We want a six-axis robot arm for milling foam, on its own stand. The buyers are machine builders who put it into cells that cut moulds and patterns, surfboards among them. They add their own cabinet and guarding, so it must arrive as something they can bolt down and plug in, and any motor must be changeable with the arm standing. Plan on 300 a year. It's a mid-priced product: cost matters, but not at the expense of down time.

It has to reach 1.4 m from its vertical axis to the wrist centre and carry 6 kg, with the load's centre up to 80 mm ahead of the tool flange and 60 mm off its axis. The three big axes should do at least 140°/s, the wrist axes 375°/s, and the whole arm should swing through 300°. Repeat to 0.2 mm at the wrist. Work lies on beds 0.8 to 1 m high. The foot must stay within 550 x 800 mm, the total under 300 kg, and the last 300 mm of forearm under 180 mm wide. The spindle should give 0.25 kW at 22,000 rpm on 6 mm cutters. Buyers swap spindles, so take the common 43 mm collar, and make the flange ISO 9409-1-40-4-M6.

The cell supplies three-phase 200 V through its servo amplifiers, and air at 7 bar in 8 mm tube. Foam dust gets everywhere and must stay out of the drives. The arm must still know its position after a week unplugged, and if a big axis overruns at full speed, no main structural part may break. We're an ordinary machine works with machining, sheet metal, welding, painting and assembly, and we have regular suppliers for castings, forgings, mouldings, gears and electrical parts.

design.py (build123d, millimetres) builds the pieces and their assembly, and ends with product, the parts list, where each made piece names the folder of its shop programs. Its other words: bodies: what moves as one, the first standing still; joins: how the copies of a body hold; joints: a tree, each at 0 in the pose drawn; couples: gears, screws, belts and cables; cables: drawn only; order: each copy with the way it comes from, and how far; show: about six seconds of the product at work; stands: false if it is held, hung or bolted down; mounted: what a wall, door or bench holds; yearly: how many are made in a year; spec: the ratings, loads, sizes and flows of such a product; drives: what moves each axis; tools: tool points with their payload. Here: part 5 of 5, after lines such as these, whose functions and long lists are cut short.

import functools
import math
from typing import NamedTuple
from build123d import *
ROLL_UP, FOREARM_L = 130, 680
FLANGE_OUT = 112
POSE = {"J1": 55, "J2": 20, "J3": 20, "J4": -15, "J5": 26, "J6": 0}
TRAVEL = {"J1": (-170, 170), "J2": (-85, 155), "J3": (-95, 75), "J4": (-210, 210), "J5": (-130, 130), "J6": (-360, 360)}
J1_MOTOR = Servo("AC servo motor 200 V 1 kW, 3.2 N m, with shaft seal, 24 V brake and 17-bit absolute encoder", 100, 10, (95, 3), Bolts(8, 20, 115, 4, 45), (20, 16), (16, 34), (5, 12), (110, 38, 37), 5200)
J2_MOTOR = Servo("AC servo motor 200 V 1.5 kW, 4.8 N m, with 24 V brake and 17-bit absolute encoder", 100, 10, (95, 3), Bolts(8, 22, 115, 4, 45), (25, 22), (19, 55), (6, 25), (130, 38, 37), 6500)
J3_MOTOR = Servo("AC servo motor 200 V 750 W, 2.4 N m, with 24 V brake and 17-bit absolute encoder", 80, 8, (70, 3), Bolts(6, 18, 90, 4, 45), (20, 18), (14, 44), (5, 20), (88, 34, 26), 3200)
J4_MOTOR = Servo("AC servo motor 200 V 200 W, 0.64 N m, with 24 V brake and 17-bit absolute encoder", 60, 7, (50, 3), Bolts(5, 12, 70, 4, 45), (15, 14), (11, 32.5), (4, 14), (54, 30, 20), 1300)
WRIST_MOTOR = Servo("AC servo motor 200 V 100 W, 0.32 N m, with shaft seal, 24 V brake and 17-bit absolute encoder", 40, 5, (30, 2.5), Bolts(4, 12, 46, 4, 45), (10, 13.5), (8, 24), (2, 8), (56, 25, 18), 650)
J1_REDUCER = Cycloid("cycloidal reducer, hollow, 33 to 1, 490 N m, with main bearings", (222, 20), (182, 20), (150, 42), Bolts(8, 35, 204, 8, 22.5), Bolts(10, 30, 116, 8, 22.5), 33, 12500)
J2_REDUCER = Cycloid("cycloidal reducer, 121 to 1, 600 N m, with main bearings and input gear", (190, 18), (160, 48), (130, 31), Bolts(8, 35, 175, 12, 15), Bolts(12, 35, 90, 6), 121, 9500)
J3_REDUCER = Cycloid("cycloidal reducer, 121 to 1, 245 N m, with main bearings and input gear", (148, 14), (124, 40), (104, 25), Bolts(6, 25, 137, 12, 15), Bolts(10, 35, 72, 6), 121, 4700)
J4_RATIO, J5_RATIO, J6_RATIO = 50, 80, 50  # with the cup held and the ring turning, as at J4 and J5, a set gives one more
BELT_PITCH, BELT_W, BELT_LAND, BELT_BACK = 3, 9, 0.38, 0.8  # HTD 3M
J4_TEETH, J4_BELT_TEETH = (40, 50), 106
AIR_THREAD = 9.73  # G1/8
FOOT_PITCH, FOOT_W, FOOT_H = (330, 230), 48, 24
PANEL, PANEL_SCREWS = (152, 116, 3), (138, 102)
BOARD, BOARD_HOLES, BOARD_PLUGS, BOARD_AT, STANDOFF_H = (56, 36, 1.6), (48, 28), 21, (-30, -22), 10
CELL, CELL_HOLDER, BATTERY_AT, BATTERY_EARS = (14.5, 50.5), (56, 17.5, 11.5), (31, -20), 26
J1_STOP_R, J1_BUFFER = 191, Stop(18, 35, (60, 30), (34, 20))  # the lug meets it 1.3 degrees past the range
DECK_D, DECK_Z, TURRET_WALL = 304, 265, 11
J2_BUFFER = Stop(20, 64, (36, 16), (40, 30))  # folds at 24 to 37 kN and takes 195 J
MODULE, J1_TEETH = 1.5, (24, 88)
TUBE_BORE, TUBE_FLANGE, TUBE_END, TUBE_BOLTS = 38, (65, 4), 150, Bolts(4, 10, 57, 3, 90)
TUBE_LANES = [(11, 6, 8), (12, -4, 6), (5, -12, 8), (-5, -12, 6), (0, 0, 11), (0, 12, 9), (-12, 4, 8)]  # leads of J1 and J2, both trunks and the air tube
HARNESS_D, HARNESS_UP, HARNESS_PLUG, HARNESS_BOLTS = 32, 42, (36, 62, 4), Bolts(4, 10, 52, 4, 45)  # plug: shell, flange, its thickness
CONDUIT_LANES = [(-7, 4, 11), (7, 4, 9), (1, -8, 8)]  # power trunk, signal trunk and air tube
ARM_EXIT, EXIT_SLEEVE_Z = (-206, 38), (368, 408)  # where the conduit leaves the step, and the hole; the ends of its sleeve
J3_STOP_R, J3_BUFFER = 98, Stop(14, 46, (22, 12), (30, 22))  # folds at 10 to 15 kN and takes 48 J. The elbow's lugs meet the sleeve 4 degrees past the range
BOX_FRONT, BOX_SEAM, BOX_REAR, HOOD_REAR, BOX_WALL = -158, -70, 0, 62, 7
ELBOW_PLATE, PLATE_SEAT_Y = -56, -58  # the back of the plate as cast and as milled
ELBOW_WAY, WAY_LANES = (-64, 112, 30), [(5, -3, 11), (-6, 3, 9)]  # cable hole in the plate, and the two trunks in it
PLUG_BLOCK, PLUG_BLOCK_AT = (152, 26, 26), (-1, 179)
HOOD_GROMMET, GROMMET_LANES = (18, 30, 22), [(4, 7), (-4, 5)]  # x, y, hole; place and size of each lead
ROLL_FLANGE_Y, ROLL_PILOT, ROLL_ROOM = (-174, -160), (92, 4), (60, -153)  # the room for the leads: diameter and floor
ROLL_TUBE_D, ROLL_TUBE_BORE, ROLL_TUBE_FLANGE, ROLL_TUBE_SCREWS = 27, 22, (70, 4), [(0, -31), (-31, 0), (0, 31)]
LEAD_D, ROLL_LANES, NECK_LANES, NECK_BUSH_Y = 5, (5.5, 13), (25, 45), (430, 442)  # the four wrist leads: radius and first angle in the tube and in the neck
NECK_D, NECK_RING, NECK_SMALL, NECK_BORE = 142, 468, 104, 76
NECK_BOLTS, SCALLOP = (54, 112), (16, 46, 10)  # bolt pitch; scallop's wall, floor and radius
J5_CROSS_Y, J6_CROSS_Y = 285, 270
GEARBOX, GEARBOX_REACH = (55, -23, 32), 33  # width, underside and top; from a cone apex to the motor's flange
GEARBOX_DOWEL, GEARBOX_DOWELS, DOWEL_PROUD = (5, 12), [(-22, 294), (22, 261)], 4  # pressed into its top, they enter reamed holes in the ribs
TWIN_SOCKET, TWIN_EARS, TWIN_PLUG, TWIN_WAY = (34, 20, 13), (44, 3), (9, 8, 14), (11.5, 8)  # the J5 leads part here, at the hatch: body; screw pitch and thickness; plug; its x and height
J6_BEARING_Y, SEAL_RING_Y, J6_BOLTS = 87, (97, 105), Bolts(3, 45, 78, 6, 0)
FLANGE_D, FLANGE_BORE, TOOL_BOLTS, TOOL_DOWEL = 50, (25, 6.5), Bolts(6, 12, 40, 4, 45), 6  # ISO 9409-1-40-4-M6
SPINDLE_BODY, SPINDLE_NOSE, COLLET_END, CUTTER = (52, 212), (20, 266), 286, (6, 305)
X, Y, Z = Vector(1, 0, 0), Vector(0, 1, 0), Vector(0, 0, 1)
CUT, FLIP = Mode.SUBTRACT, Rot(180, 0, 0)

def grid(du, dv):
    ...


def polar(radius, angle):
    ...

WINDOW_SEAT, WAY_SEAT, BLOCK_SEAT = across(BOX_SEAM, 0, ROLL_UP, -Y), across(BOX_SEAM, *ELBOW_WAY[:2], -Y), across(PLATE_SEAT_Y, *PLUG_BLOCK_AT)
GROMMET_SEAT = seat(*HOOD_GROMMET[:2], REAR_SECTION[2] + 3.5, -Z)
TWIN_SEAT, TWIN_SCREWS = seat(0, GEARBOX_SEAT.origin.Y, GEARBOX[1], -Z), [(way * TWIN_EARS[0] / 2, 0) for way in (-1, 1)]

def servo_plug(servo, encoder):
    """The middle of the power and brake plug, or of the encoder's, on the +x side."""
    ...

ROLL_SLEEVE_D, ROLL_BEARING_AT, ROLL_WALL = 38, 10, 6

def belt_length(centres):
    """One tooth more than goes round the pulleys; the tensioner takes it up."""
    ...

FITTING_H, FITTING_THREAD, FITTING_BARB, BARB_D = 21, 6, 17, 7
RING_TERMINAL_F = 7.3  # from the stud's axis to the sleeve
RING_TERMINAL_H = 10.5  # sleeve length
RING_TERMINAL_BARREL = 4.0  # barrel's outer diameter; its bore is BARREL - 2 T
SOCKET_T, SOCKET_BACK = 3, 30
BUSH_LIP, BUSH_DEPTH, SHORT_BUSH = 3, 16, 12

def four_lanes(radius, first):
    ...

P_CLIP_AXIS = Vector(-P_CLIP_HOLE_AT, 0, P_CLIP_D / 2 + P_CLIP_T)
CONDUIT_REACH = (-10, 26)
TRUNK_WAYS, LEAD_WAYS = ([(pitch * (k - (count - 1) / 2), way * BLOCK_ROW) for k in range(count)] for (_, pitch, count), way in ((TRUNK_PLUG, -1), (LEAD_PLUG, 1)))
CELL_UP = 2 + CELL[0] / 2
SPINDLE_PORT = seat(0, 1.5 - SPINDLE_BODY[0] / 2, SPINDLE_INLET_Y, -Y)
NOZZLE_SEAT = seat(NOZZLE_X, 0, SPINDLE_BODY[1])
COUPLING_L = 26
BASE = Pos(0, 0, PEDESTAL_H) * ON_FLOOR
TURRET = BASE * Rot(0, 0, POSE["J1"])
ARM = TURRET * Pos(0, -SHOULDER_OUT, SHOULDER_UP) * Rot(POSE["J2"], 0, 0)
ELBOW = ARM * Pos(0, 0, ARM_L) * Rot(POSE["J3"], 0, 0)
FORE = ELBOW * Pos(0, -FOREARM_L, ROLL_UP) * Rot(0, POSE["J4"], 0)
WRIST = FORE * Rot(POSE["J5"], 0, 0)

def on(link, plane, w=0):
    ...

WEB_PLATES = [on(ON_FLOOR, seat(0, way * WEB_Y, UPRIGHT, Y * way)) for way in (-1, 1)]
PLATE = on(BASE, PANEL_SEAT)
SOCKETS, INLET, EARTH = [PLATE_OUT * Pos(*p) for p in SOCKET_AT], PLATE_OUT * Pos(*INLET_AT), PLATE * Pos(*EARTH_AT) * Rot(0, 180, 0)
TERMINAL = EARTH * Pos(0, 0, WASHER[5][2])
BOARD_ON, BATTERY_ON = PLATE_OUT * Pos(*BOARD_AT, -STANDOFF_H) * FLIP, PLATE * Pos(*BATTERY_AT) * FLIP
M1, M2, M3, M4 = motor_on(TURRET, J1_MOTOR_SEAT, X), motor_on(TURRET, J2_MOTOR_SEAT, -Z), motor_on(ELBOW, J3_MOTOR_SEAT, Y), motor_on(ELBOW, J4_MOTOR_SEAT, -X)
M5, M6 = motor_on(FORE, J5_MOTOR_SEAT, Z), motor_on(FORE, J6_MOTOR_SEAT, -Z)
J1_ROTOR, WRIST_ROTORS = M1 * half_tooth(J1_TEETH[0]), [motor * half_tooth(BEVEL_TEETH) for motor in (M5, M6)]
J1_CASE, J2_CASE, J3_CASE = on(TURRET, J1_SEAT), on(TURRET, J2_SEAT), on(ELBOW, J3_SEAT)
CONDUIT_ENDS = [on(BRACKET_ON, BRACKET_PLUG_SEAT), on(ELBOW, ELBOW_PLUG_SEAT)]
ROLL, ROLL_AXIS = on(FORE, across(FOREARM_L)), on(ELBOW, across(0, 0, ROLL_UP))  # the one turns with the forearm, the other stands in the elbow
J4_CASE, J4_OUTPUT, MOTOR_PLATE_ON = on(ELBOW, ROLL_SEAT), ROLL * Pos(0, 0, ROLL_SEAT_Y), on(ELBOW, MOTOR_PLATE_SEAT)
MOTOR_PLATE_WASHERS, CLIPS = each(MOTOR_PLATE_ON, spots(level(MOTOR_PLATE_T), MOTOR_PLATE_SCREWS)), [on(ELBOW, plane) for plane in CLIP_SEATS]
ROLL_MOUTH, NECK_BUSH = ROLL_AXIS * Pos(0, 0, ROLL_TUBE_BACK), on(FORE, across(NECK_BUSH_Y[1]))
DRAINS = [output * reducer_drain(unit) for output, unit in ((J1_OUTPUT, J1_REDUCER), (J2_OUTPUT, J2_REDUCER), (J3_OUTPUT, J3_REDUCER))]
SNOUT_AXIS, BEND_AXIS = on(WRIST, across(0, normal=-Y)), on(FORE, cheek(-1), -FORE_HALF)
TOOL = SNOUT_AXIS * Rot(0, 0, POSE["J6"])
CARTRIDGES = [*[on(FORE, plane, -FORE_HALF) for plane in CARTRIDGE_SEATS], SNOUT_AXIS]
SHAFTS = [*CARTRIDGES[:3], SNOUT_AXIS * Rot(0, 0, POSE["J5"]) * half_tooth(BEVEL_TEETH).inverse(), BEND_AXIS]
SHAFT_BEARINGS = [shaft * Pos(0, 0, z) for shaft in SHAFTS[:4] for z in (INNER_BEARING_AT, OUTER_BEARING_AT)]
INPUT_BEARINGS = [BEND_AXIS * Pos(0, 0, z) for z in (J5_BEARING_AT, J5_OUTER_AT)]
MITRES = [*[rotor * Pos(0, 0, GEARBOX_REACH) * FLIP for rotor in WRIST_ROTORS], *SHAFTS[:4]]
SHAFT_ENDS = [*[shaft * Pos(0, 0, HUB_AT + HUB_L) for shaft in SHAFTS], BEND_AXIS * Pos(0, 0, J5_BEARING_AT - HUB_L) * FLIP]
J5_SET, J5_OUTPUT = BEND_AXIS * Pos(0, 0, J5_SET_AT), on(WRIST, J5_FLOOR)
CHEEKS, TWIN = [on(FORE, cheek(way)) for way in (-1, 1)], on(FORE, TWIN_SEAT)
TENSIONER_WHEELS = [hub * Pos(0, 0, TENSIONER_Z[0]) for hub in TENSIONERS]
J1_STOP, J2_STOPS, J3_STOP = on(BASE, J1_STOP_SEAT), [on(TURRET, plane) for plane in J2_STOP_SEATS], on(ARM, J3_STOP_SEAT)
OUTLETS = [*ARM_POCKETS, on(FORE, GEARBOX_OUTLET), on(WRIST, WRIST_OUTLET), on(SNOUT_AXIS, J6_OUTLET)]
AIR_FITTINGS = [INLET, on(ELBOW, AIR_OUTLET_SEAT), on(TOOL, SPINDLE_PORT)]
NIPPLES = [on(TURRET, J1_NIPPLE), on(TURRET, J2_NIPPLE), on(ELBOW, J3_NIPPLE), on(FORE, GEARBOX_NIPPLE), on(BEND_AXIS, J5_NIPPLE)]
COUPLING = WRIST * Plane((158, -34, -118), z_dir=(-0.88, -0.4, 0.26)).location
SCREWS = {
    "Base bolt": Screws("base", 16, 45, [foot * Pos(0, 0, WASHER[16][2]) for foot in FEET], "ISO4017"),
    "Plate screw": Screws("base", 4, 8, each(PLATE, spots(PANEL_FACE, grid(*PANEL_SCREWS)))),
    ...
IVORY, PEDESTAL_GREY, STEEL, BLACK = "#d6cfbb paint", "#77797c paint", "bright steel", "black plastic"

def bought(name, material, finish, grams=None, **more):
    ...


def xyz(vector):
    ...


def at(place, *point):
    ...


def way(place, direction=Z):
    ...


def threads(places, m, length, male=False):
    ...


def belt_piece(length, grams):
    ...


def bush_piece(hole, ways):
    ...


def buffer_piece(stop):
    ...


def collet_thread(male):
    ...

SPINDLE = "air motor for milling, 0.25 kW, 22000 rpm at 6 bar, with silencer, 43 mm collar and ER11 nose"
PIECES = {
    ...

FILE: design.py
    "J4 belt": belt_piece(BELT_PITCH * J4_BELT_TEETH, 7), "J5 belt": belt_piece(belt_length(J5_CROSS_Y), 13), "J6 belt": belt_piece(belt_length(J6_CROSS_Y), 13),
    "J1 buffer": buffer_piece(J1_BUFFER), "J2 buffer": buffer_piece(J2_BUFFER), "J3 buffer": buffer_piece(J3_BUFFER),
    "Grease nipple": bought("grease nipple M6, DIN 71412 A, straight", "zinc steel", "zinc steel", 3.1, threads=threads([Location()], 6, 5.5, True)),
    **{plug: bought("screw plug DIN908 G1/8, brass, hexagon socket 5", "brass", "brass", 7.5, threads=threads([Location()], AIR_THREAD, 8, True)) for plug in ("Port plug", "Drain plug")},
    "Air fitting": bought("push-in bulkhead fitting G1/8 with barb, 8 mm tube, 10 bar", "brass", "nickel", 20, threads=threads([Location()], AIR_THREAD, FITTING_THREAD, True)),
    "Spindle fitting": bought("push-in pneumatic fitting G1/8, 8 mm tube, straight, 10 bar", "brass", "nickel", 16.7, threads=threads([Location()], AIR_THREAD, FITTING_THREAD, True)),
    "Inlet nut": bought("thin lock nut G1/8, hexagon 14, 3 thick", "brass", "nickel", threads=threads([FLIP], AIR_THREAD, FITTING_THREAD - PANEL[2])),
    "Tube clip": bought("one-ear hose clip for 8 mm tube", "stainless steel 304", STEEL, 1),
    "Power socket": bought("keyed flange socket with cable clamp, size 28, 37 poles, 500 V 13 A, motors and brakes", "aluminium", "#55584a paint", 150),
    "Signal socket": bought("keyed flange socket with cable clamp, 37 poles, 60 V 3 A, encoders", "aluminium", "#55584a paint", 70),
    "Conduit fitting": bought("flange fitting for 32 mm conduit, with a split strain relief", "PA6", BLACK, 30),
    "Conduit sleeve": bought("split rubber grommet sleeve for 32 mm conduit", "rubber", "black rubber"),
    "Harness bush": bush_piece(TUBE_BORE, "seven"), "Trunk bush": bush_piece(ELBOW_WAY[2], "two"), "Roll bush": bush_piece(ROLL_TUBE_BORE, "four"), "Neck bush": bush_piece(NECK_BORE, "four"),
    "Air clip": bought("nylon P-clip 8 mm, 10 wide, M4, black", "PA6", BLACK, 0.75, flexible=True),
    "Plug block": bought("distribution block, two keyed trunk sockets of 24 poles and eight of 6 poles, 250 V 15 A", "PA6", BLACK, 110),
    "Twin socket": bought("socket block, two keyed sockets of 6 poles, 250 V 5 A", "PA6", BLACK, 14),
    "Cell holder": bought("holder for one AA cell, with two leads and a keyed plug", "PP", BLACK),
    "Cell": bought("primary lithium cell ER14505, AA size, 3.6 V 2.4 Ah", "steel", "#2a4d8f plastic", 18),
    "Grommet": bought(f"rubber grommet for a {HOOD_GROMMET[2]} mm hole, with two ways", "rubber", "black rubber"),
    "Spindle body": bought(SPINDLE, "aluminium", "#e2dccf paint", 750, threads=threads([SPINDLE_PORT.location], AIR_THREAD, 8) + threads([NOZZLE_SEAT.location], 5, 7)),
    "Spindle rotor": bought(SPINDLE, "steel", "blackened steel", threads=collet_thread(True)),
    "Collet": bought("slit spring collet ER11 for a 6 mm shank", "spring steel", STEEL),
    "Collet nut": bought("collet nut ER11, M14 x 0.75", "steel", "blackened steel", threads=collet_thread(False)),
    "Cutter": bought("ball-nose cutter 6 mm, two flutes", "high-speed steel", "blackened steel"),
    "Blow nozzle": bought("blow nozzle M5, on a bleed from the spindle's exhaust", "steel", "blackened steel", 5, threads=threads([Location()], 5, 5, True)),
    "Hose coupling": bought("quick coupling for 8 mm air hose, 10 bar", "brass", "brass", 22),
    **{name: {"bought": f"{s.standard} M{s.m}x{s.length}"} for name, s in SCREWS.items()},
}


def one(*names):
    return [f"{name}-1" for name in names]


def nth(name, *numbers):
    return [f"{name}-{k}" for k in numbers]


def every(name):
    return nth(name, *range(1, len(SCREWS[name].places) + 1))


def four(name, k):
    return every(name)[4 * k - 4:4 * k]


def six(name):
    return nth(name, *range(1, 7))


def motor_case(joint, k=1):
    return [f"{joint} {piece}-{k}" for piece in ("stator", "brake", "encoder")]


def mitre_set(k):
    """One of the six mitre gears: the first two sit on the motors."""
    return [f"Mitre shim-{k}", f"Shaft key-{6 + k}", f"Mitre gear-{k}", f"Bevel set screw-{k}"]


def shaft_set(k):
    """What turns with the shaft of one of the four cartridges."""
    return [f"Bevel shaft-{k}", *nth("Shaft bearing inner ring", 2 * k - 1, 2 * k), f"Bearing spacer-{k}", *shaft_end(k), *mitre_set(k + 2)]


def shaft_end(k):
    return [f"{name}-{k}" for name in ("Shaft key", "Shaft end washer", "Shaft end screw")]


def cartridge_set(k):
    return [f"Cartridge-{k}", f"Cartridge seal-{k}", *nth("Shaft bearing outer ring", 2 * k - 1, 2 * k), *four("Cartridge screw", k)]


def outlets(*numbers):
    return nth("Grease plug", *numbers) + nth("Copper ring", *numbers)


BODIES = {
    "base": [],
    "turret": [*one("Turret", "J1 reducer case", "J1 O-ring", "Cable tube", "Harness bracket", "Plug guard", "Conduit fitting", "J1 seal", "J2 seal", "J2 reducer case", "J2 O-ring", "Pilot O-ring", "Tube O-ring", "Harness bush"),
               *motor_case("J1"), *motor_case("J2"), *[copy for name in ("Grease nipple", "J2 stop pin", "J2 buffer") for copy in nth(name, 1, 2)]],
    "J1 input": one("J1 reducer input", "Centre gear", "Sleeve O-ring", "Tube seal"),
    "J1 rotor": one("J1 rotor", "J1 key", "Motor pinion", "Pinion washer"),
    "lower arm": [*one("Lower arm", "J2 reducer output", "J3 reducer output", "Conduit sleeve", "J3 stop pin", "J3 buffer"), *six("J2 washer"), *six("J3 washer"), *outlets(1, 2),
                  *nth("Output dowel", 2, 3), *nth("Drain O-ring", 2, 3)],
    "J2 rotor": one("J2 rotor", "J2 key", "J2 reducer input"),
    "elbow": [*one("Elbow housing", "Gear case", "Elbow hood", "Grommet", "Trunk bush", "Plug block", "J3 seal", "J3 reducer case", "J3 O-ring", "J4 reducer case", "Motor plate", "J4 belt", "Roll seal", "Roll tube", "Roll bush"),
              *motor_case("J3"), *motor_case("J4"), *nth("Motor plate washer", 1, 2, 3), *nth("Port plug", 1, 2), *nth("Air clip", 1, 2), *nth("Case dowel", 1, 2),
              "Conduit fitting-2", "Air fitting-2", "Tube clip-2", "Grease nipple-3"],
    "J3 rotor": one("J3 rotor", "J3 key", "J3 reducer input"),
    "J4 input": one("J4 reducer input", "Roll pulley"),
    "J4 rotor": one("J4 rotor", "J4 key", "Motor pulley", "Motor pulley washer"),

    "forearm": [*one("Forearm", "Roll shaft", "J4 reducer output", "Neck bush", "Access plate", "Wrist gearbox", "Gearbox dowel", "Gearbox diamond pin", "Twin socket", "Bend housing", "Bend seal", "J5 fixed spline", "Bend bearing inner ring", "Hub bearing inner ring", "J5 belt", "J6 belt", "Wrist shim"),
                *motor_case("Wrist", 1), *motor_case("Wrist", 2), *cartridge_set(1), *cartridge_set(2), *cartridge_set(3), *outlets(3), *nth("Grease nipple", 4, 5), "Output dowel-4", *nth("Neck washer", 1, 2, 3, 4),
                *[copy for name in ("Side cover", "Cover gasket", "Wrist seal", "Wrist O-ring", "Cartridge O-ring", "Input bearing outer ring", "Tensioner hub", "Tensioner bearing inner ring") for copy in nth(name, 1, 2)]],
    "J5 tensioner": ["Tensioner bearing outer ring-1"],
    "J6 tensioner": ["Tensioner bearing outer ring-2"],
    "J5 rotor": ["Wrist rotor-1", *mitre_set(1)],
    "J6 rotor": ["Wrist rotor-2", *mitre_set(2)],
    "J5 cross shaft": ["Pulley-1", *shaft_set(1)],
    "J6 cross shaft": ["Pulley-2", *shaft_set(2)],
    "J6 idler": ["Pulley-3", *shaft_set(3)],
    "J6 input": ["J6 wave generator-1", *shaft_set(4)],
    "J5 input": ["Bend shaft-1", "Pulley-4", "J5 wave generator-1", *nth("Input bearing inner ring", 1, 2), *shaft_end(5), *shaft_end(6)],
    "wrist": [*one("Wrist body", "Bend bearing outer ring", "Hub bearing outer ring", "J5 output spline", "J6 fixed spline", "Flange housing", "Snout O-ring", "Flange O-ring", "Seal ring", "Flange seal", "Flange bearing outer ring", "Hose coupling"),
              *cartridge_set(4), *outlets(4, 5)],
    "flange": one("Tool flange", "Output plate", "J6 output spline", "Flange bearing inner ring", "Tool dowel", "Adapter plate", "Spindle holder", "Spindle body", "Blow nozzle", "Spindle fitting"),
    "spindle": one("Spindle rotor", "Collet", "Collet nut", "Cutter"),
}
for job, set_of in SCREWS.items():
    if set_of.body:
        BODIES[set_of.body] += every(job)

PRESSED = [("Tube seal-1", "Centre gear-1"), ("J1 seal-1", "J1 stator-1"), ("J2 seal-1", "Turret-1"), ("J3 seal-1", "Elbow housing-1"), ("Roll seal-1", "Gear case-1"), ("Flange seal-1", "Seal ring-1"),
           ("Bend bearing outer ring-1", "Wrist body-1"), ("Hub bearing outer ring-1", "Wrist body-1"),
           ("Flange bearing outer ring-1", "Flange housing-1"), ("Flange bearing inner ring-1", "Tool flange-1"), ("Tool dowel-1", "Tool flange-1"),
           *zip(nth("Output dowel", 1, 2, 3, 4), one("J1 reducer output", "J2 reducer output", "J3 reducer output", "Roll shaft")),
           *[pair for k in (1, 2) for pair in ((f"Base dowel-{k}", "Top plate-1"), (f"Case dowel-{k}", "Elbow housing-1"), (f"Wrist seal-{k}", f"Wrist stator-{k}"), (f"Input bearing outer ring-{k}", "Bend housing-1"))],
           *[(f"Shaft bearing outer ring-{k}", f"Cartridge-{(k + 1) // 2}") for k in range(1, 9)], *[(f"Cartridge seal-{k}", f"Cartridge-{k}") for k in range(1, 5)],
           ("Bend seal-1", "Bend housing-1"), *[(pin, "Wrist gearbox-1") for pin in one("Gearbox dowel", "Gearbox diamond pin")],
           *[pair for k in (1, 2) for pair in ((f"Tensioner bearing inner ring-{k}", f"Tensioner hub-{k}"), (f"J2 stop pin-{k}", "Turret-1"), (f"J2 buffer-{k}", f"J2 stop pin-{k}"))],
           ("J1 stop pin-1", "Base-1"), ("J1 buffer-1", "J1 stop pin-1"), ("J3 stop pin-1", "Lower arm-1"), ("J3 buffer-1", "J3 stop pin-1"),
           ("Harness bush-1", "Cable tube-1"), ("Conduit sleeve-1", "Lower arm-1"), ("Trunk bush-1", "Elbow housing-1"), ("Roll bush-1", "Roll tube-1"), ("Neck bush-1", "Forearm-1"),
           *[(standoff, "Connector plate-1") for standoff in nth("Standoff", 1, 2, 3, 4)]]
# The pedestal has MIG fillet welds, laid from outside.
WELDED = [(upright, plate) for upright in (*nth("Side plate", 1, 2), *nth("Web plate", 1, 2)) for plate in one("Floor plate", "Top plate")] + [(side, web) for side in nth("Side plate", 1, 2) for web in nth("Web plate", 1, 2)]


def hinge(name, carrier, moves, place, axis):
    travel = {"range": [end - POSE[name] for end in TRAVEL[name]]} if name in TRAVEL else {}
    return {"name": name, "type": "hinge", "on": carrier, "moves": moves, "at": at(place), "axis": axis, **travel}


def shaft_hinge(name, carrier, place, axis):
    return hinge(name, carrier, name, place, axis)


ROLL_WAY, BEND_WAY = way(FORE, Y), way(FORE, X)
JOINTS = [hinge("J1", "base", "turret", J1_CASE, xyz(Z)), hinge("J2", "turret", "lower arm", J2_CASE, way(ARM, X)), hinge("J3", "lower arm", "elbow", J3_CASE, way(ARM, X)),
          hinge("J4", "elbow", "forearm", J4_OUTPUT * Pos(0, 0, ROLL_BEARING_AT), ROLL_WAY), hinge("J5", "forearm", "wrist", WRIST, BEND_WAY), hinge("J6", "wrist", "flange", TOOL * Pos(0, 0, J6_BEARING_Y), way(TOOL)),
          shaft_hinge("J1 input", "turret", J1_CASE, xyz(Z)), shaft_hinge("J1 rotor", "turret", M1, xyz(Z)), shaft_hinge("J2 rotor", "turret", M2, way(ARM, X)), shaft_hinge("J3 rotor", "elbow", M3, way(ARM, X)),
          shaft_hinge("J4 input", "elbow", J4_CASE, ROLL_WAY), shaft_hinge("J4 rotor", "elbow", M4, ROLL_WAY),
          shaft_hinge("J5 input", "forearm", INPUT_BEARINGS[1], BEND_WAY), shaft_hinge("J5 cross shaft", "forearm", SHAFT_BEARINGS[1], BEND_WAY), shaft_hinge("J5 rotor", "forearm", M5, ROLL_WAY),
          *[shaft_hinge(f"{joint} tensioner", "forearm", wheel, BEND_WAY) for joint, wheel in zip(("J5", "J6"), TENSIONER_WHEELS)],
          # The J6 idler runs in the forearm, on the bend axis; its turn is counted from the wrist, where its teeth mesh
          shaft_hinge("J6 input", "wrist", SHAFT_BEARINGS[7], way(TOOL)), shaft_hinge("J6 idler", "wrist", SHAFT_BEARINGS[5], BEND_WAY),
          shaft_hinge("J6 cross shaft", "forearm", SHAFT_BEARINGS[3], BEND_WAY), shaft_hinge("J6 rotor", "forearm", M6, ROLL_WAY),
          shaft_hinge("spindle", "flange", TOOL * Pos(0, 0, SPINDLE_BODY[1]), way(TOOL))]


def geared(follows, drive, ratio, follower, driver, **more):
    return {"follows": follows, "drive": drive, "ratio": ratio, "between": [follower, driver], **more}


COUPLES = [geared("J1 input", "J1", -J1_REDUCER.ratio, "J1 reducer input-1", "J1 reducer output-1", unit=True),
           geared("J1 rotor", "J1 input", -J1_TEETH[1] / J1_TEETH[0], "Motor pinion-1", "Centre gear-1"),
           geared("J2 rotor", "J2", J2_REDUCER.ratio, "J2 reducer input-1", "J2 reducer output-1", unit=True),
           geared("J3 rotor", "J3", -J3_REDUCER.ratio, "J3 reducer input-1", "J3 reducer output-1", unit=True),
           geared("J4 input", "J4", J4_RATIO + 1, "J4 reducer input-1", "J4 reducer output-1", unit=True),
           {"follows": "J4 rotor", "drive": "J4 input", "between": ["Motor pulley-1", "Roll pulley-1"], "belt": "J4 belt-1"},
           geared("J5 input", "J5", J5_RATIO + 1, "J5 wave generator-1", "J5 output spline-1", unit=True),
           {"follows": "J5 cross shaft", "drive": "J5 input", "between": ["Pulley-1", "Pulley-4"], "belt": "J5 belt-1"},
           geared("J5 rotor", "J5 cross shaft", 1, "Mitre gear-1", "Mitre gear-3"),
           geared("J6 input", "J6", -J6_RATIO, "J6 wave generator-1", "J6 output spline-1", unit=True),
           geared("J6 idler", "J6 input", -1, "Mitre gear-5", "Mitre gear-6"),
           {"follows": "J6 cross shaft", "drive": "J6 idler", "between": ["Pulley-2", "Pulley-3"], "belt": "J6 belt-1"},
           geared("J6 rotor", "J6 cross shaft", 1, "Mitre gear-2", "Mitre gear-4"),
           *[{"follows": f"{joint} tensioner", "drive": f"{joint} cross shaft", "between": [f"Tensioner bearing outer ring-{k}", f"Pulley-{k}"], "belt": f"{joint} belt-1", "crossed": True} for k, joint in ((1, "J5"), (2, "J6"))]]


def drive(joint, motor, k, rated, peak, speed, **more):
    return {"joint": joint, "by": [f"{motor} stator-{k}", f"{motor} rotor-{k}"], "rated": rated, "peak": peak, "speed": speed, "brake": True, **more}


# Rated torque is the motor's, times the ratio, less the losses, and within the reducer's rating.
DRIVES = [drive("J1", "J1", 1, 300, 900, 140), drive("J2", "J2", 1, 460, 1300, 160), drive("J3", "J3", 1, 225, 600, 170), drive("J4", "J4", 1, 27, 65, 450),
          drive("J5", "Wrist", 1, 16, 40, 375), drive("J6", "Wrist", 2, 10, 25, 550, **{"with": "J5"}),
          {"joint": "spindle", "by": one("Spindle body", "Spindle rotor"), "rated": 0.11, "peak": 0.22, "speed": 22000 * 6}]


# ---------------------------------------------------------------- order of assembly
def put(copies, place=None, direction=Z, travel=60):
    """Copies that come in along a direction of a place; the first of a group needs none."""
    return {"put": [copies] if isinstance(copies, str) else copies, **({"from": way(place, direction), "travel": travel} if place else {})}


def aside(name, steps, place, direction=Z, travel=60):
    return [{"group": name, "steps": steps}, put(f"@{name}", place, direction, travel)]


def screw_in(job, copies=None):
    copies, set_of = copies or every(job), SCREWS[job]
    return put(copies, set_of.places[every(job).index(copies[0])], travel=set_of.length + 2)


def bearing(name, k=1):
    return [f"{name} outer ring-{k}", f"{name} inner ring-{k}"]


def servo_unit(joint, k=1):
    return [*motor_case(joint, k), f"{joint} rotor-{k}"]


def reducer_steps(k):
    """The dowel is pressed in on the bench, with an anvil under the output's back."""
    return [put(one(*[f"J{k} reducer {piece}" for piece in ("case", "output", "input")])), put(f"Output dowel-{k}", DRAINS[k - 1], travel=10), {"put": one(f"J{k} O-ring"), "in_place": "opened"}]


def output_steps(k):
    """The drain ring goes into a reducer's output before its link comes on."""
    return [put(f"Drain O-ring-{k}", DRAINS[k - 1], travel=10)]


def key_step(copy, shaft, along):
    return {"put": [copy], "path": [way(shaft, X * 7), way(shaft, along * 80)]}


def foot_steps(k, foot):
    """Washer and bolt come in from the side, under the turret's skirt."""
    path = [way(BASE, Z * 50), way(BASE, Vector(*foot) / 2)]
    return [{"put": [f"{name}-{k}"], "path": path} for name in ("Base washer", "Base bolt")]


def neck_steps(k, z):
    """The screw, with its washer on it, is laid into its scallop and then driven home."""
    return [{"group": f"neck screw {k}", "steps": [put(f"Neck screw-{k}"), put(f"Neck washer-{k}", FORE, Y)]}, {"put": [f"@neck screw {k}"], "path": [way(FORE, Y * -52), way(FORE, Z * z)]}]


def outlet_steps(k):
    return [put(f"Copper ring-{k}", OUTLETS[k - 1], travel=10), screw_in("Grease plug", nth("Grease plug", k))]


def main_drive_steps(k, motor, case):
    """The reducer from one side; the seal and the motor with its key from the other, so that the motor is changed alone."""
    joint = f"J{k}"
    return [*aside(f"{joint} reducer", reducer_steps(k), case, travel=80), screw_in(f"{joint} case screw"), put(f"{joint} seal-1", motor, -Z), *output_steps(k),
            *aside(f"{joint} motor", [put(servo_unit(joint)), put(f"{joint} key-1", motor, X, 8)], motor, -Z, 180), screw_in(f"{joint} motor screw")]


def mitre_steps(k):
    shim, key, gear, screw = mitre_set(k)
    return [put(shim, MITRES[k - 1], -Z, 15), put(key, MITRES[k - 1], X, 5), put(gear, MITRES[k - 1], -Z, 15), screw_in("Bevel set screw", [screw])]


def cartridge_steps(k, place, travel=60):
    shaft = SHAFTS[k - 1]
    steps = [put(f"Cartridge-{k}"), put(f"Cartridge seal-{k}", shaft, Z, 15), *[{"put": [f"Cartridge O-ring-{k}"], "in_place": "opened"}] * (k < 3),
             put(bearing("Shaft bearing", 2 * k - 1), shaft, -Z, 10), put(f"Bevel shaft-{k}", shaft, -Z), put(f"Bearing spacer-{k}", shaft, Z, 50),
             put(bearing("Shaft bearing", 2 * k), shaft, Z, 20), put(f"Shaft key-{k}", shaft, X, 5), *mitre_steps(k + 2), *[put("Wrist shim-1", shaft, -Z, 40)] * (k == 3)]
    return [*aside(f"cartridge {k}", steps, place, travel=travel), screw_in("Cartridge screw", four("Cartridge screw", k))]


def shaft_end_steps(k):
    return [put(f"Shaft end washer-{k}", SHAFT_ENDS[k - 1], travel=12), screw_in("Shaft end screw", nth("Shaft end screw", k))]


def wrist_motor_steps(k):
    rotor = WRIST_ROTORS[k - 1]
    steps = [put(servo_unit("Wrist", k)), put(f"Wrist seal-{k}", rotor, travel=30), *mitre_steps(k)]
    return [put(f"Wrist O-ring-{k}", rotor, -Z, 10), *aside(f"wrist motor {k}", steps, rotor, -Z, 30), screw_in("Wrist motor screw", four("Wrist motor screw", k))]


def side_steps(k, belt, pulleys, shafts):
    """Both pulleys go on together with their belt; then the tensioner and the cover."""
    side = CHEEKS[k - 1]
    return [*aside(belt, [put(nth("Pulley", *pulleys)), {"put": one(belt), "in_place": "wound"}], side, travel=20), *shaft_end_steps(shafts[0]), *shaft_end_steps(shafts[1]),
            *aside(f"tensioner {k}", [put(f"Tensioner hub-{k}"), put(bearing("Tensioner bearing", k), side, travel=12)], side, travel=22), screw_in("Tensioner screw", nth("Tensioner screw", k)),
            put(f"Cover gasket-{k}", side, travel=30), put(f"Side cover-{k}", side, travel=30), screw_in("Cover screw", every("Cover screw")[10 * k - 10:10 * k])]


PANEL_STEPS = [put("Connector plate-1"), put(nth("Standoff", 1, 2, 3, 4), PLATE, travel=12), put("Battery board-1", BOARD_ON, travel=10), screw_in("Board screw"), put("Cell holder-1", BATTERY_ON, travel=10),
               screw_in("Cell holder screw"), put("Cell-1", BATTERY_ON, travel=15), put(one("Power socket", "Signal socket"), PLATE, travel=35), screw_in("Socket screw"), put("Air fitting-1", PLATE, travel=20),
               put("Inlet nut-1", INLET, -Z, 16), put("Tube clip-1", INLET, -Z, 10), screw_in("Earth screw"),
               *[put(copies, EARTH, travel=12) for copies in (one("Earth washer"), one("Earth terminal", "Terminal sleeve"), one("Earth nut"))]]
TURRET_STEPS = [
    put("Turret-1"),
    *aside("J1 reducer", [*reducer_steps(1), *aside("centre gear", [put("Centre gear-1"), put("Sleeve O-ring-1", TURRET, -Z, 10)], TURRET), screw_in("Centre gear screw"), put("Tube seal-1", TURRET)], J1_CASE, travel=120),
    screw_in("J1 case screw"), *output_steps(1),
    *aside("base", [put("Base-1"), put("J1 stop pin-1", BASE, travel=100), put("J1 buffer-1", BASE), put("Drain plug-1", BASE, -X, 12), *aside("connector plate", PANEL_STEPS, PLATE, travel=40), screw_in("Plate screw")], BASE, -Z), screw_in("J1 output screw"),
    put(one("Tube O-ring", "Pilot O-ring"), TURRET, travel=10), put("Cable tube-1", TURRET, travel=130), screw_in("Tube screw"), put("Harness bush-1", TURRET, travel=20),
    *aside("J1 motor", [put(servo_unit("J1")), put("J1 seal-1", M1, travel=40), put("J1 key-1", J1_ROTOR, X, 8), put("Motor pinion-1", M1, travel=25), put("Pinion washer-1", M1, travel=5), screw_in("Pinion screw")], M1, -Z),
    screw_in("J1 motor screw"), put(nth("Grease nipple", 1, 2), TURRET, travel=10), put(one("Harness bracket", "Plug guard"), TURRET, travel=10), screw_in("Bracket screw"),
    put("Conduit fitting-1", CONDUIT_ENDS[0], travel=20), screw_in("Bracket fitting screw")]
J4_MOTOR_STEPS = [put(servo_unit("J4")), put("Motor plate-1", M4, travel=35), screw_in("J4 motor screw"), put("J4 key-1", M4, X, 6), put("Motor pulley-1", M4, travel=20),
                  put("Motor pulley washer-1", M4, travel=5), screw_in("Motor pulley screw")]
GEAR_CASE_STEPS = [put("Gear case-1"), put("Roll seal-1", ROLL, -Z, 15), put(one("J4 reducer case", "J4 reducer output", "J4 reducer input"), ROLL, Z, 80), screw_in("J4 case screw"),
                   *aside("roll shaft", [put("Roll shaft-1"), put("Output dowel-4", ROLL, -Z, 10)], ROLL, -Z, 25), screw_in("J4 output screw"), put("Roll pulley-1", ROLL, Z, 25), screw_in("Roll pulley screw"),
                   put(nth("Air clip", 1, 2), ROLL, Z, 45), screw_in("Clip screw"), put("Air fitting-2", ELBOW, X, 20), put("Tube clip-2", ELBOW, -X, 8)]
ELBOW_STEPS = [
    put("Elbow housing-1"), *main_drive_steps(3, M3, J3_CASE), put("Grease nipple-3", NIPPLES[2], travel=10), put("Plug block-1", ROLL, travel=70), screw_in("Plug block screw"), put(nth("Port plug", 1, 2), ELBOW, travel=12),
    put([*nth("Case dowel", 1, 2), "Trunk bush-1"], ROLL, -Z, 15), *aside("gear case", GEAR_CASE_STEPS, ROLL, -Z, 20), screw_in("Gear case screw"),
    put("Conduit fitting-2", CONDUIT_ENDS[1], travel=20), screw_in("Elbow fitting screw"),
    put("J4 belt-1", ROLL, travel=95), *aside("J4 motor", J4_MOTOR_STEPS, M4, -Z, 95), put(nth("Motor plate washer", 1, 2, 3), ROLL), screw_in("Motor plate screw"),
    put("Roll tube-1", ROLL, travel=155), screw_in("Roll tube screw"), put("Roll bush-1", ROLL, travel=70),
    *aside("hood", [put("Elbow hood-1"), put("Grommet-1", ELBOW, -Z, 12)], ROLL), screw_in("Hood screw")]
FLANGE_STEPS = [put("Flange housing-1"), put(bearing("Flange bearing"), TOOL, travel=12), *aside("tool flange", [put("Tool flange-1"), put("Tool dowel-1", TOOL, travel=8)], TOOL, travel=15),
                put("Output plate-1", TOOL, -Z, 30), put("J6 output spline-1", TOOL, -Z, 20), screw_in("J6 output spline screw"), screw_in("Flange plug"), *outlet_steps(5)]
WRIST_STEPS = [
    put("Wrist body-1"), put("J5 output spline-1", BEND_AXIS, travel=30), screw_in("J5 output spline screw"), put(bearing("Bend bearing"), BEND_AXIS, travel=10), put(bearing("Hub bearing"), BEND_AXIS, -Z, 10),
    *outlet_steps(4), *cartridge_steps(4, TOOL), put("J6 fixed spline-1", TOOL, travel=12), screw_in("J6 fixed spline screw"), put("J6 wave generator-1", TOOL, travel=16), *shaft_end_steps(4),
    put("Snout O-ring-1", TOOL, travel=15), *aside("flange", FLANGE_STEPS, TOOL, travel=20), put("Flange O-ring-1", TOOL, travel=25),
    *aside("seal ring", [put("Seal ring-1"), put("Flange seal-1", TOOL, travel=8)], TOOL, travel=15), screw_in("Seal ring screw")]
BEND_STEPS = [put("Bend housing-1"), put("Bend seal-1", BEND_AXIS, travel=15), put(bearing("Input bearing", 1), BEND_AXIS, -Z, 12), put("Bend shaft-1", BEND_AXIS, travel=35), put(bearing("Input bearing", 2), BEND_AXIS, travel=20),
              key_step("Shaft key-5", BEND_AXIS, Z), key_step("Shaft key-6", BEND_AXIS, -Z), put("Grease nipple-5", BEND_AXIS, travel=10),
              put("J5 fixed spline-1", J5_SET, -Z, 15), screw_in("J5 fixed spline screw"), put("J5 wave generator-1", J5_SET, -Z, 20), *shaft_end_steps(6)]
# With its four plugs drawn at the hatch, the gearbox with its motors comes off its dowels nose down, and leaves forward, then downward.
HATCH_TILT, HATCH_PIVOT, HATCH_SLIDE = 17, (387, GEARBOX[2] + DOWEL_PROUD / 2), 108
GEARBOX_STEPS = [put("Wrist gearbox-1"), put(one("Gearbox dowel", "Gearbox diamond pin"), FORE, travel=10), *wrist_motor_steps(1), *wrist_motor_steps(2), put("Twin socket-1", TWIN, travel=15), screw_in("Twin socket screw")]
FOREARM_STEPS = [
    put("Forearm-1"), {"group": "wrist gearbox", "steps": GEARBOX_STEPS},
    {"put": ["@wrist gearbox"], "turn": {"at": at(FORE, 0, *HATCH_PIVOT), "axis": BEND_WAY, "angle": HATCH_TILT}, "path": [way(FORE * Rot(HATCH_TILT, 0, 0), Y * -HATCH_SLIDE), way(FORE, Z * -90)]},
    screw_in("Gearbox screw"), *cartridge_steps(1, CARTRIDGES[0]), *cartridge_steps(2, CARTRIDGES[1]), put("Grease nipple-4", NIPPLES[3], travel=40), *outlet_steps(3), put("Neck bush-1", FORE, Y, 85),
    *aside("wrist", WRIST_STEPS, FORE, -Y, 110), *aside("bend housing", BEND_STEPS, BEND_AXIS, travel=40), screw_in("Bend housing screw"), *cartridge_steps(3, CARTRIDGES[2]),
    *side_steps(1, "J5 belt", (1, 4), (1, 5)), *side_steps(2, "J6 belt", (2, 3), (2, 3)), put("Access plate-1", FORE, -Z, 10), screw_in("Access screw"), screw_in("Neck plug")]
SPINDLE_STEPS = [put(one("Spindle body", "Spindle rotor")), put("Collet-1", TOOL, travel=20), put("Collet nut-1", TOOL, travel=20), put("Cutter-1", TOOL, travel=20),
                 put("Blow nozzle-1", TOOL, travel=8), put("Spindle fitting-1", AIR_FITTINGS[2], travel=20)]
ORDER = [
    put("Floor plate-1"), put(nth("Side plate", 1, 2), BASE, travel=20), put("Web plate-1", WEB_PLATES[0], travel=70), put("Web plate-2", WEB_PLATES[1], travel=70), put("Top plate-1", BASE, travel=20),
    put([*nth("Base dowel", 1, 2), *nth("Foot shim", 1, 2, 3, 4)], BASE, travel=20), *aside("turret", TURRET_STEPS, BASE, travel=20), *[step for k, foot in enumerate(grid(*FOOT_PITCH), 1) for step in foot_steps(k, foot)],
    *main_drive_steps(2, M2, J2_CASE), put(nth("J2 stop pin", 1, 2), J2_CASE, travel=85), put(nth("J2 buffer", 1, 2), J2_CASE, travel=35),
    *aside("lower arm", [put("Lower arm-1"), put("Conduit sleeve-1", ARM, travel=45), put("J3 stop pin-1", J3_STOP, travel=60), put("J3 buffer-1", J3_STOP, travel=25)], J2_CASE, travel=30),
    put(six("J2 washer"), J2_CASE), screw_in("J2 output screw"), *outlet_steps(1),
    *aside("elbow", ELBOW_STEPS, ELBOW, X, 30), put(six("J3 washer"), J3_CASE), screw_in("J3 output screw"), *outlet_steps(2), *aside("forearm", FOREARM_STEPS, FORE, -Y, 20),
    *[step for k, (_, z) in enumerate(grid(*NECK_BOLTS), 1) for step in neck_steps(k, z)],
    put("Adapter plate-1", TOOL, travel=12), screw_in("Adapter screw"), put("Spindle holder-1", TOOL, travel=10), screw_in("Holder screw"),
    *aside("spindle", SPINDLE_STEPS, TOOL, travel=45), screw_in("Spindle set screw"), put("Hose coupling-1", COUPLING, travel=20)]


# ---------------------------------------------------------------- cables
LINKS = {"base": BASE, "turret": TURRET, "lower arm": ARM, "elbow": ELBOW, "forearm": FORE, "wrist": WRIST, "flange": TOOL}
POWER_LEAD, SIGNAL_LEAD, AIR_TUBE = "#202020 plastic", "#2f3a33 plastic", "#23252b plastic"
LOOP_R, LOOP_AT, LOOP_STEP = 90, (15, -360), 30  # the loop of the J1 leads in the pedestal: radius, y and z of its centre, degrees between its points
DROP_Y, DROP_Z = 170, -60  # behind the sockets they bend down from this y, and hang from this z
DROP_LANES = [(-15, 65), (25, 70), (0, 70), (0, 85), (-30, 60), (-15, 50), (-30, 40)]  # x and y of each there
TRUNK_TURN_Y = -14  # where the trunks turn back to the plug block
COIL_TURNS, COIL_ENDS = 2, (14, 12)  # over the range of J4 the coil opens to 1.4 turns and closes to 2.6; its distance from the roll tube and from the bush
COIL_ENTRY, COIL_EXIT = [((-6, 9.5, -164), (-0.85, 0.15, -0.5)), ((-21.5, 1.5, -175), (-0.45, -0.9, -0.5))], ((22, 7, -222), (-0.35, 0.95, -0.4))  # the easy bends of its first lead
J5_RUN = [((26, 384, 5), (0.1, -1, -0.2)), ((41, 290, -20), (0, -1, 0)), ((41, 225, -20), (0, -1, 0))]
J6_RUN = [((22, 390, -20), (0.1, -1, -0.1)), ((38, 290, -30), (0, -1, 0)), ((38, 215, -30), (0, -1, 0))]
J5_TAILS = {1: [((18, 315, -27), (0.3, 1, 0.3)), ((27, 347, 4), (0.15, 1, 0.85))], -1: [((16, 317, -26), (0.15, 1, 0.3)), ((23, 353, -5), (0, 1, 0.8)), ((26, 393, 17), (-0.1, 1, 0.5))]}


def via(body, point, direction, place=None):
    place = place or LINKS[body]
    return [body, at(place, *point), way(place, Vector(direction).normalized())]


def cable(d, finish, *points):
    return {"d": d, "finish": finish, "through": list(points)}


def into_plug(body, motor, servo, encoder, side=Z):
    """A lead's end, in the side of a motor's plug."""
    return via(body, servo_plug(servo, encoder) + side * servo.frame * (0.1 if side.X else 0.12 if side.Y else 0.15), -side, motor)


def u_turn(start, end):
    """Half a circle between two points of one body."""
    a, b = Vector(start[1]), Vector(end[1])
    return [start, [start[0], xyz((a + b) / 2 + Vector(start[2]) * (b - a).length / 2), xyz((b - a).normalized())], end]


def quarter_turn(start, end):
    """A quarter of an ellipse between two points of one body."""
    a, come, b, go = map(Vector, (*start[1:], *end[1:]))
    bulge = (come * come.dot(b - a) - go * go.dot(b - a)) * (math.sqrt(0.5) - 0.5)
    return [start, [start[0], xyz((a + b) / 2 + bulge), xyz((b - a).normalized())], end]


def round_the_loop(k, start):
    """From the connector plate down into the pedestal, and round toward the cable tube; with J1 at 0 the lanes of loop and tube are in line."""
    (x, y, _), held = TUBE_LANES[k], (BASE.inverse() * Pos(*start[1])).position
    drop = quarter_turn(via("base", (held.X, DROP_Y, held.Z), -Y), via("base", (*DROP_LANES[k], DROP_Z), -Z))
    return [start, *drop, *[via("base", (x, LOOP_R - y, 0), -Z, BASE * Pos(0, *LOOP_AT) * Rot(-turn, 0, 0)) for turn in range(0, 180 + LOOP_STEP, LOOP_STEP)]]


def up_the_tube(k):
    """One lane of the cable tube; the leads twist below the bush."""
    return [via("turret", (*TUBE_LANES[k][:2], z), Z) for z in (TUBE_END, DECK_Z + TUBE_FLANGE[1] + BUSH_LIP)]


def behind_socket(k, u, v):
    return via("base", (u, v, -SOCKET_BACK), -Z, SOCKETS[k])


def in_fitting(k, lane, w=HARNESS_PLUG[2]):
    return via(("turret", "elbow")[k], (*lane[:2], w), (Z, -Z)[k], CONDUIT_ENDS[k])


def at_block(place, direction=Z):
    return via("elbow", (*place, PLUG_BLOCK[2]), direction, on(ELBOW, BLOCK_SEAT))


def through_the_elbow(k, bend):
    """A trunk from the conduit's fitting, by its bush, to the upper row of the plug block."""
    (u, v, _), plug = WAY_LANES[k], TRUNK_WAYS[1 - k]
    return [in_fitting(1, CONDUIT_LANES[k]), bend, via("elbow", (u, v, BUSH_LIP), -Z, on(ELBOW, WAY_SEAT)),
            *u_turn(via("elbow", (u, v, BOX_SEAM - TRUNK_TURN_Y), -Z, on(ELBOW, WAY_SEAT)), via("elbow", (*plug, TRUNK_TURN_Y - PLATE_SEAT_Y), -Z, on(ELBOW, BLOCK_SEAT))), at_block(plug, -Z)]


def round_the_coil(k, step):
    """A point of the coil in the neck, so many quarter turns on."""
    share, turn = step / (4 * COIL_TURNS), NECK_LANES[1] + 90 * (k + step)
    length = NECK_BUSH_Y[1] - FOREARM_L + COIL_ENDS[1] - ROLL_ROOM[1] + COIL_ENDS[0]
    return via("elbow" if share < 0.5 else "forearm", polar(NECK_LANES[0], turn) + Z * (ROLL_ROOM[1] - COIL_ENDS[0] + share * length), polar(math.tau * COIL_TURNS * NECK_LANES[0], turn + 90) + Z * length, ROLL)


def down_the_forearm(k, plug):
    """From the plug block through the roll tube, and in a loose coil, which takes up the roll, to the bush in the neck."""
    lane, neck, turn = four_lanes(*ROLL_LANES)[k][:2], four_lanes(*NECK_LANES)[k][:2], ROLL * Rot(0, 0, 90 * k)
    return [*u_turn(at_block(LEAD_WAYS[plug]), via("elbow", (*lane, PLATE_SEAT_Y + PLUG_BLOCK[2]), -Z, ROLL_AXIS)), via("elbow", (*lane, ROLL_ROOM[1] + 10), -Z, ROLL_AXIS),
            *[via("elbow", *bend, turn) for bend in COIL_ENTRY], *[round_the_coil(k, step) for step in range(2, 4 * COIL_TURNS)], via("forearm", *COIL_EXIT, turn),
            *[via("forearm", (*neck, w), -Z, NECK_BUSH) for w in (0, -SHORT_BUSH)]]


def on_side(side, bends):
    """A way in the forearm, on its right (1) or mirrored to its left (-1)."""
    return [via("forearm", (side * x, y, z), (side * u, v, w)) for (x, y, z), (u, v, w) in bends]


def at_twin(side, reach):
    return via("forearm", (side * TWIN_WAY[0], reach, TWIN_WAY[1]), -Y, TWIN)


def to_the_twin(side):
    """Along the wall, clear of the gearbox's way out, and back into its plug; the loop lets the plug come out at the hatch."""
    *run, last = on_side(side, J5_RUN)
    return [*run, *u_turn(last, at_twin(side, TWIN_SEAT.origin.Y - J5_RUN[-1][0][1])), at_twin(side, TWIN_SOCKET[1] / 2 + TWIN_PLUG[2])]


def j5_tail(side):
    """From the twin socket round the J5 motor to its plug. It is fitted on the bench, and goes in and out with the gearbox."""
    return [at_twin(side, -TWIN_SOCKET[1] / 2), *on_side(side, J5_TAILS[side]), into_plug("forearm", M5, WRIST_MOTOR, side < 0, Y * -side)]


def in_clip(k):
    return via("elbow", P_CLIP_AXIS, Y, CLIPS[k])


def in_grommet(k):
    return [via("elbow", (GROMMET_LANES[k][0], 0, w), Z, on(ELBOW, GROMMET_SEAT)) for w in (-9, 2)]


# Supply rails; their source is the cabinet, which is left out with its breaker and fuses.
#   200 V three-phase from six amplifiers, by the 13 A contacts of the power socket: J1 6 A (18 peak) on two contacts a phase and J2 9 A (27) on three, each in a 1.5 mm2 lead of its own;
#     J3 4 A (12) in 1 mm2, J4 1.6 A (5) in 0.5 mm2, J5 and J6 1 A (3) in 0.25 mm2, each on one contact a phase, by the power trunk and the 15 A contacts of the plug block; J5 also by the 5 A twin socket.
#     The phases take 27 of the power socket's 37 contacts, the brakes 6, their common return 2, and earth 2.
#   24 V, 3 A from the brake outputs of the safety board: one pair to each brake, in its motor's power lead. The stop button opens both contactors, drops the brakes and shuts the air.
#   5 V, 0.6 A and one data pair from each amplifier, by the signal socket: J1 and J2 encoders on leads of their own, the others by the signal trunk.
#   3.6 V from the cell to the signal socket: it keeps the six encoders counting. On the battery board, diodes bar charging and a resistor limits a short.
#   Earth: from the power socket to the earth screw, and in every power lead to its motor's frame. Each frame is screwed to bare metal and so bonds its link; those of J5 and J6 bond the forearm by the gearbox.
#   Air, 7 bar from the cabinet's valve: from the inlet through the harness to the gear case, then by the hose to the spindle.
CABLES = [
    # The seven leads through J1 are torsion-rated PUR robot cable, for 180 degrees a metre each way and bends of 7.5 diameters, and polyurethane air tube.
    # They hang untied from the connector plate to the harness bush, which is pressed in with J1 at 0, the middle of its range, and the leads free of twist.
    cable(8, POWER_LEAD, *round_the_loop(0, behind_socket(0, 8, 7)), *up_the_tube(0), via("turret", (44, 24, 311), (1, 0.6, 0.1)), via("turret", (64, 65, 305), (-0.1, 1, 0.1)),
          into_plug("turret", M1, J1_MOTOR, False)),
    cable(6, SIGNAL_LEAD, *round_the_loop(1, behind_socket(1, 5, 5)), *up_the_tube(1), via("turret", (56, 28, 331), (1, 0.8, 0.9)), into_plug("turret", M1, J1_MOTOR, True)),
    cable(8, POWER_LEAD, *round_the_loop(2, behind_socket(0, 8, -7)), *up_the_tube(2), via("turret", (70, -22, 320), (1, -0.2, 0)), via("turret", (108, -80, 342), (0.1, -1, 0.9)),
          into_plug("turret", M2, J2_MOTOR, False, X)),
    cable(6, SIGNAL_LEAD, *round_the_loop(3, behind_socket(1, 5, -5)), *up_the_tube(3), via("turret", (55, -29, 323), (1, 0, 0.1)), via("turret", (118, -70, 349), (0.3, -1, 0.6)),
          into_plug("turret", M2, J2_MOTOR, True, X)),
    cable(11, POWER_LEAD, *round_the_loop(4, behind_socket(0, -5, 0)), *up_the_tube(4), via("turret", (-59, 5, 337), -X), in_fitting(0, CONDUIT_LANES[0])),
    cable(9, SIGNAL_LEAD, *round_the_loop(5, behind_socket(1, -5, 0)), *up_the_tube(5), via("turret", (-57, 24, 332), -X), in_fitting(0, CONDUIT_LANES[1])),

    cable(8, AIR_TUBE, *round_the_loop(6, via("base", (0, 0, -FITTING_BARB), -Z, INLET)), *up_the_tube(6), via("turret", (-61, 15, 337), (-1, 0, 0.3)), in_fitting(0, CONDUIT_LANES[2])),
    cable(1.5, "#b02020 plastic", via("base", (CELL[1] / 2, 0, CELL_UP), Z, BATTERY_ON), via("base", (0, 0, 24), -X, BATTERY_ON), via("base", (BOARD_PLUGS, -1.25, BOARD[2]), -Z, BOARD_ON)),
    cable(1.5, POWER_LEAD, *u_turn(via("base", (-CELL[1] / 2, 0, CELL_UP), Z, BATTERY_ON), via("base", (BOARD_PLUGS, 1.25, BOARD[2]), -Z, BOARD_ON))),
    cable(3, "#b02020 plastic", via("base", (-BOARD_PLUGS, 0, BOARD[2]), Z, BOARD_ON), via("base", (-47, 199, 70), (0.6, -0.4, -0.7)), via("base", (-10, 195, 61), (1, 0, -0.1)),
          via("base", (-4, -9, -SOCKET_BACK), Z, SOCKETS[1])),
    cable(3, "#9db53c plastic", behind_socket(0, -5, 14), via("base", (-21, 185, 26), X), via("base", (RING_TERMINAL_F + RING_TERMINAL_H, 0, RING_TERMINAL_BARREL / 2), -X, TERMINAL)),

    # The conduit holds both trunks and the air tube. It runs up the hollow of the lower arm, and its two loops are long enough for the whole range of J2 and J3.
    cable(HARNESS_D, "black rubber", in_fitting(0, (0, 0), CONDUIT_REACH[1] - 8), via("turret", (-212, 5, 304), (-1, -0.7, -0.1)), via("turret", (-265, -143, 432), (0.4, -0.2, 1)),
          via("lower arm", (ARM_EXIT[0], 0, 70), Z), via("lower arm", (ARM_EXIT[0], 0, EXIT_SLEEVE_Z[1]), Z), via("lower arm", (-225, -15, 466), (-0.7, -0.7, 1)), via("lower arm", (-215, -152, 585), (1, -0.5, 0.6)),
          in_fitting(1, (0, 0), CONDUIT_REACH[1] - 8)),

    cable(11, POWER_LEAD, *through_the_elbow(0, via("elbow", (-75, -117, 107), (0.8, 0.7, 0.1)))),
    cable(9, SIGNAL_LEAD, *through_the_elbow(1, via("elbow", (-82, -106, 109), (0.7, 0.6, 0.2)))),
    cable(8, AIR_TUBE, in_fitting(1, CONDUIT_LANES[2]), via("elbow", (-74, -114, 130), (0.7, 0.3, 0.8)), in_clip(0), via("elbow", (23, -107, 187), (0.93, 0, -0.37)), in_clip(1), via("elbow", (95, -104, 103), (1, 0.1, -0.4)),
          via("elbow", (0, 0, -FITTING_BARB), Z, AIR_FITTINGS[1])),
    cable(7, POWER_LEAD, at_block(LEAD_WAYS[7]), via("elbow", (50, 2, 170), (-0.8, 1, -0.3)), via("elbow", (25, 26, 135), (-0.2, 0.25, -1)), *in_grommet(0), via("elbow", (31, 40, 24), (0.7, 0.7, -1)),
          into_plug("elbow", M3, J3_MOTOR, False)),
    cable(5, SIGNAL_LEAD, at_block(LEAD_WAYS[6]), via("elbow", (36, -2, 169), (-0.7, 1, -0.4)), via("elbow", (16, 25, 135), (-0.15, 0.3, -1)), *in_grommet(1), via("elbow", (42, 59, 34), (1, 0.4, -0.6)),
          via("elbow", (78, 60, 21), (1, -0.1, -0.6)), into_plug("elbow", M3, J3_MOTOR, True)),
    cable(5, POWER_LEAD, at_block(LEAD_WAYS[5]), via("elbow", (27, -11, 157), (0.2, 0.3, -0.9)), into_plug("elbow", M4, J4_MOTOR, False, X)),
    cable(5, SIGNAL_LEAD, at_block(LEAD_WAYS[4]), via("elbow", (8, 10, 166), (0.1, 1, -0.5)), into_plug("elbow", M4, J4_MOTOR, True, X)),
    cable(5, POWER_LEAD, *down_the_forearm(3, 3), *to_the_twin(1)),
    cable(5, SIGNAL_LEAD, *down_the_forearm(2, 2), *to_the_twin(-1)),
    cable(4, POWER_LEAD, *j5_tail(1)),
    cable(4, SIGNAL_LEAD, *j5_tail(-1)),
    cable(5, POWER_LEAD, *down_the_forearm(0, 1), *on_side(1, J6_RUN), into_plug("forearm", M6, WRIST_MOTOR, False, -Y)),
    cable(5, SIGNAL_LEAD, *down_the_forearm(1, 0), *on_side(-1, J6_RUN), into_plug("forearm", M6, WRIST_MOTOR, True, Y)),

    # The spindle's hose loops overhead; its grey tail follows the flange, with a bight behind the spindle for half a turn each way; beyond that the coupling draws on the loop.
    cable(8, AIR_TUBE, *[via("elbow", (0, 0, w), Z, AIR_FITTINGS[1]) for w in (3, FITTING_H)], via("elbow", (330, -10, 185), (1, 0.2, 0.6)), via("elbow", (480, -25, 250), (1, -0.4, 0.3)),
          via("elbow", (690, -240, 210), (0.1, -1, -0.8)), via("wrist", (560, 125, -300), (-1, -0.7, 0.4)), *[via("wrist", (0, 0, w), Z, COUPLING) for w in (0, COUPLING_L / 2)]),
    cable(8, "#8d8f8f plastic", *[via("wrist", (0, 0, w), Z, COUPLING) for w in (COUPLING_L / 2, COUPLING_L)], via("wrist", (60, -84, -132), (-0.6, -0.55, -0.6)), via("wrist", (24, -148, -165), (-0.35, -1, 0.05)),
          *[via("flange", (0, 0, w), -Z, AIR_FITTINGS[2]) for w in (FITTING_H, 3)]),
]

PASSES = [((9, -11, 14, 13, 6, -10), 0.5), ((19, -11, 14, 18, 6, -25), 0.4), ((18, 14, -22, 15, 35, -25), 0.6), ((3, 15, -24, 16, 36, 0), 0.5), ((-10, 24, -37, 16, 40, 25), 0.5),
          ((-17, 1, -1, 3, 11, 25), 0.6), ((3, -10, 13, 10, 7, 0), 0.5), ((12, -20, 29, 10, -14, -15), 0.4), ((14, -22, 43, 14, -52, -20), 0.4), ((15, -2, 47, 14, -106, -20), 0.5),
          ((-4, -1, 44, 33, -104, -35), 0.5), ((0, -24, 40, 15, -45, -15), 0.5), ((0, 0, 0, 0, 0, 0), 0.6)]
SHOW = [{"move": {**dict(zip(POSE, angles)), "spindle": 720 * (k + 1)}, "seconds": seconds, "steady": True} for k, (angles, seconds) in enumerate(PASSES)]

product = {
    "name": "Six-axis milling robot arm",
    "yearly": 300,
    "pieces": PIECES,
    "bodies": BODIES,
    "joins": [*[[a, b, "weld"] for a, b in WELDED], *[[a, b, "press"] for a, b in PRESSED], ["Cutter-1", "Collet-1", "clamp"], ["Grommet-1", "Elbow hood-1", "snap"],
              ["Cell-1", "Cell holder-1", "snap"], *[[f"Tube clip-{k}", f"Air fitting-{k}", "crimp"] for k in (1, 2)]],
    "joints": JOINTS,
    "couples": COUPLES,
    "drives": DRIVES,
    "tools": [{"on": "Tool flange-1", "at": at(TOOL, 0, 0, FLANGE_OUT), "payload_kg": 6}],
    "cables": CABLES,
    "order": ORDER,
    "show": SHOW,
    "stands": False,
    "mounted": ["Floor plate-1"],
    "spec": {"grams": 256300, "volts": 200, "watts": 3650, "mates": [["Tool flange-1", f"PCD {TOOL_BOLTS.pcd}"]],
             # The payload in an emergency stop at 3 g, and the cutter at the spindle's full power.
             "loads": [{"on": "Tool flange-1", "newtons": 180, "way": xyz(-Z), "at": at(TOOL, 0, 0, FLANGE_OUT)}, {"on": "Cutter-1", "newtons": 40, "way": way(TOOL, X), "at": at(TOOL, 0, 0, CUTTER[1] - 3)}]},
}
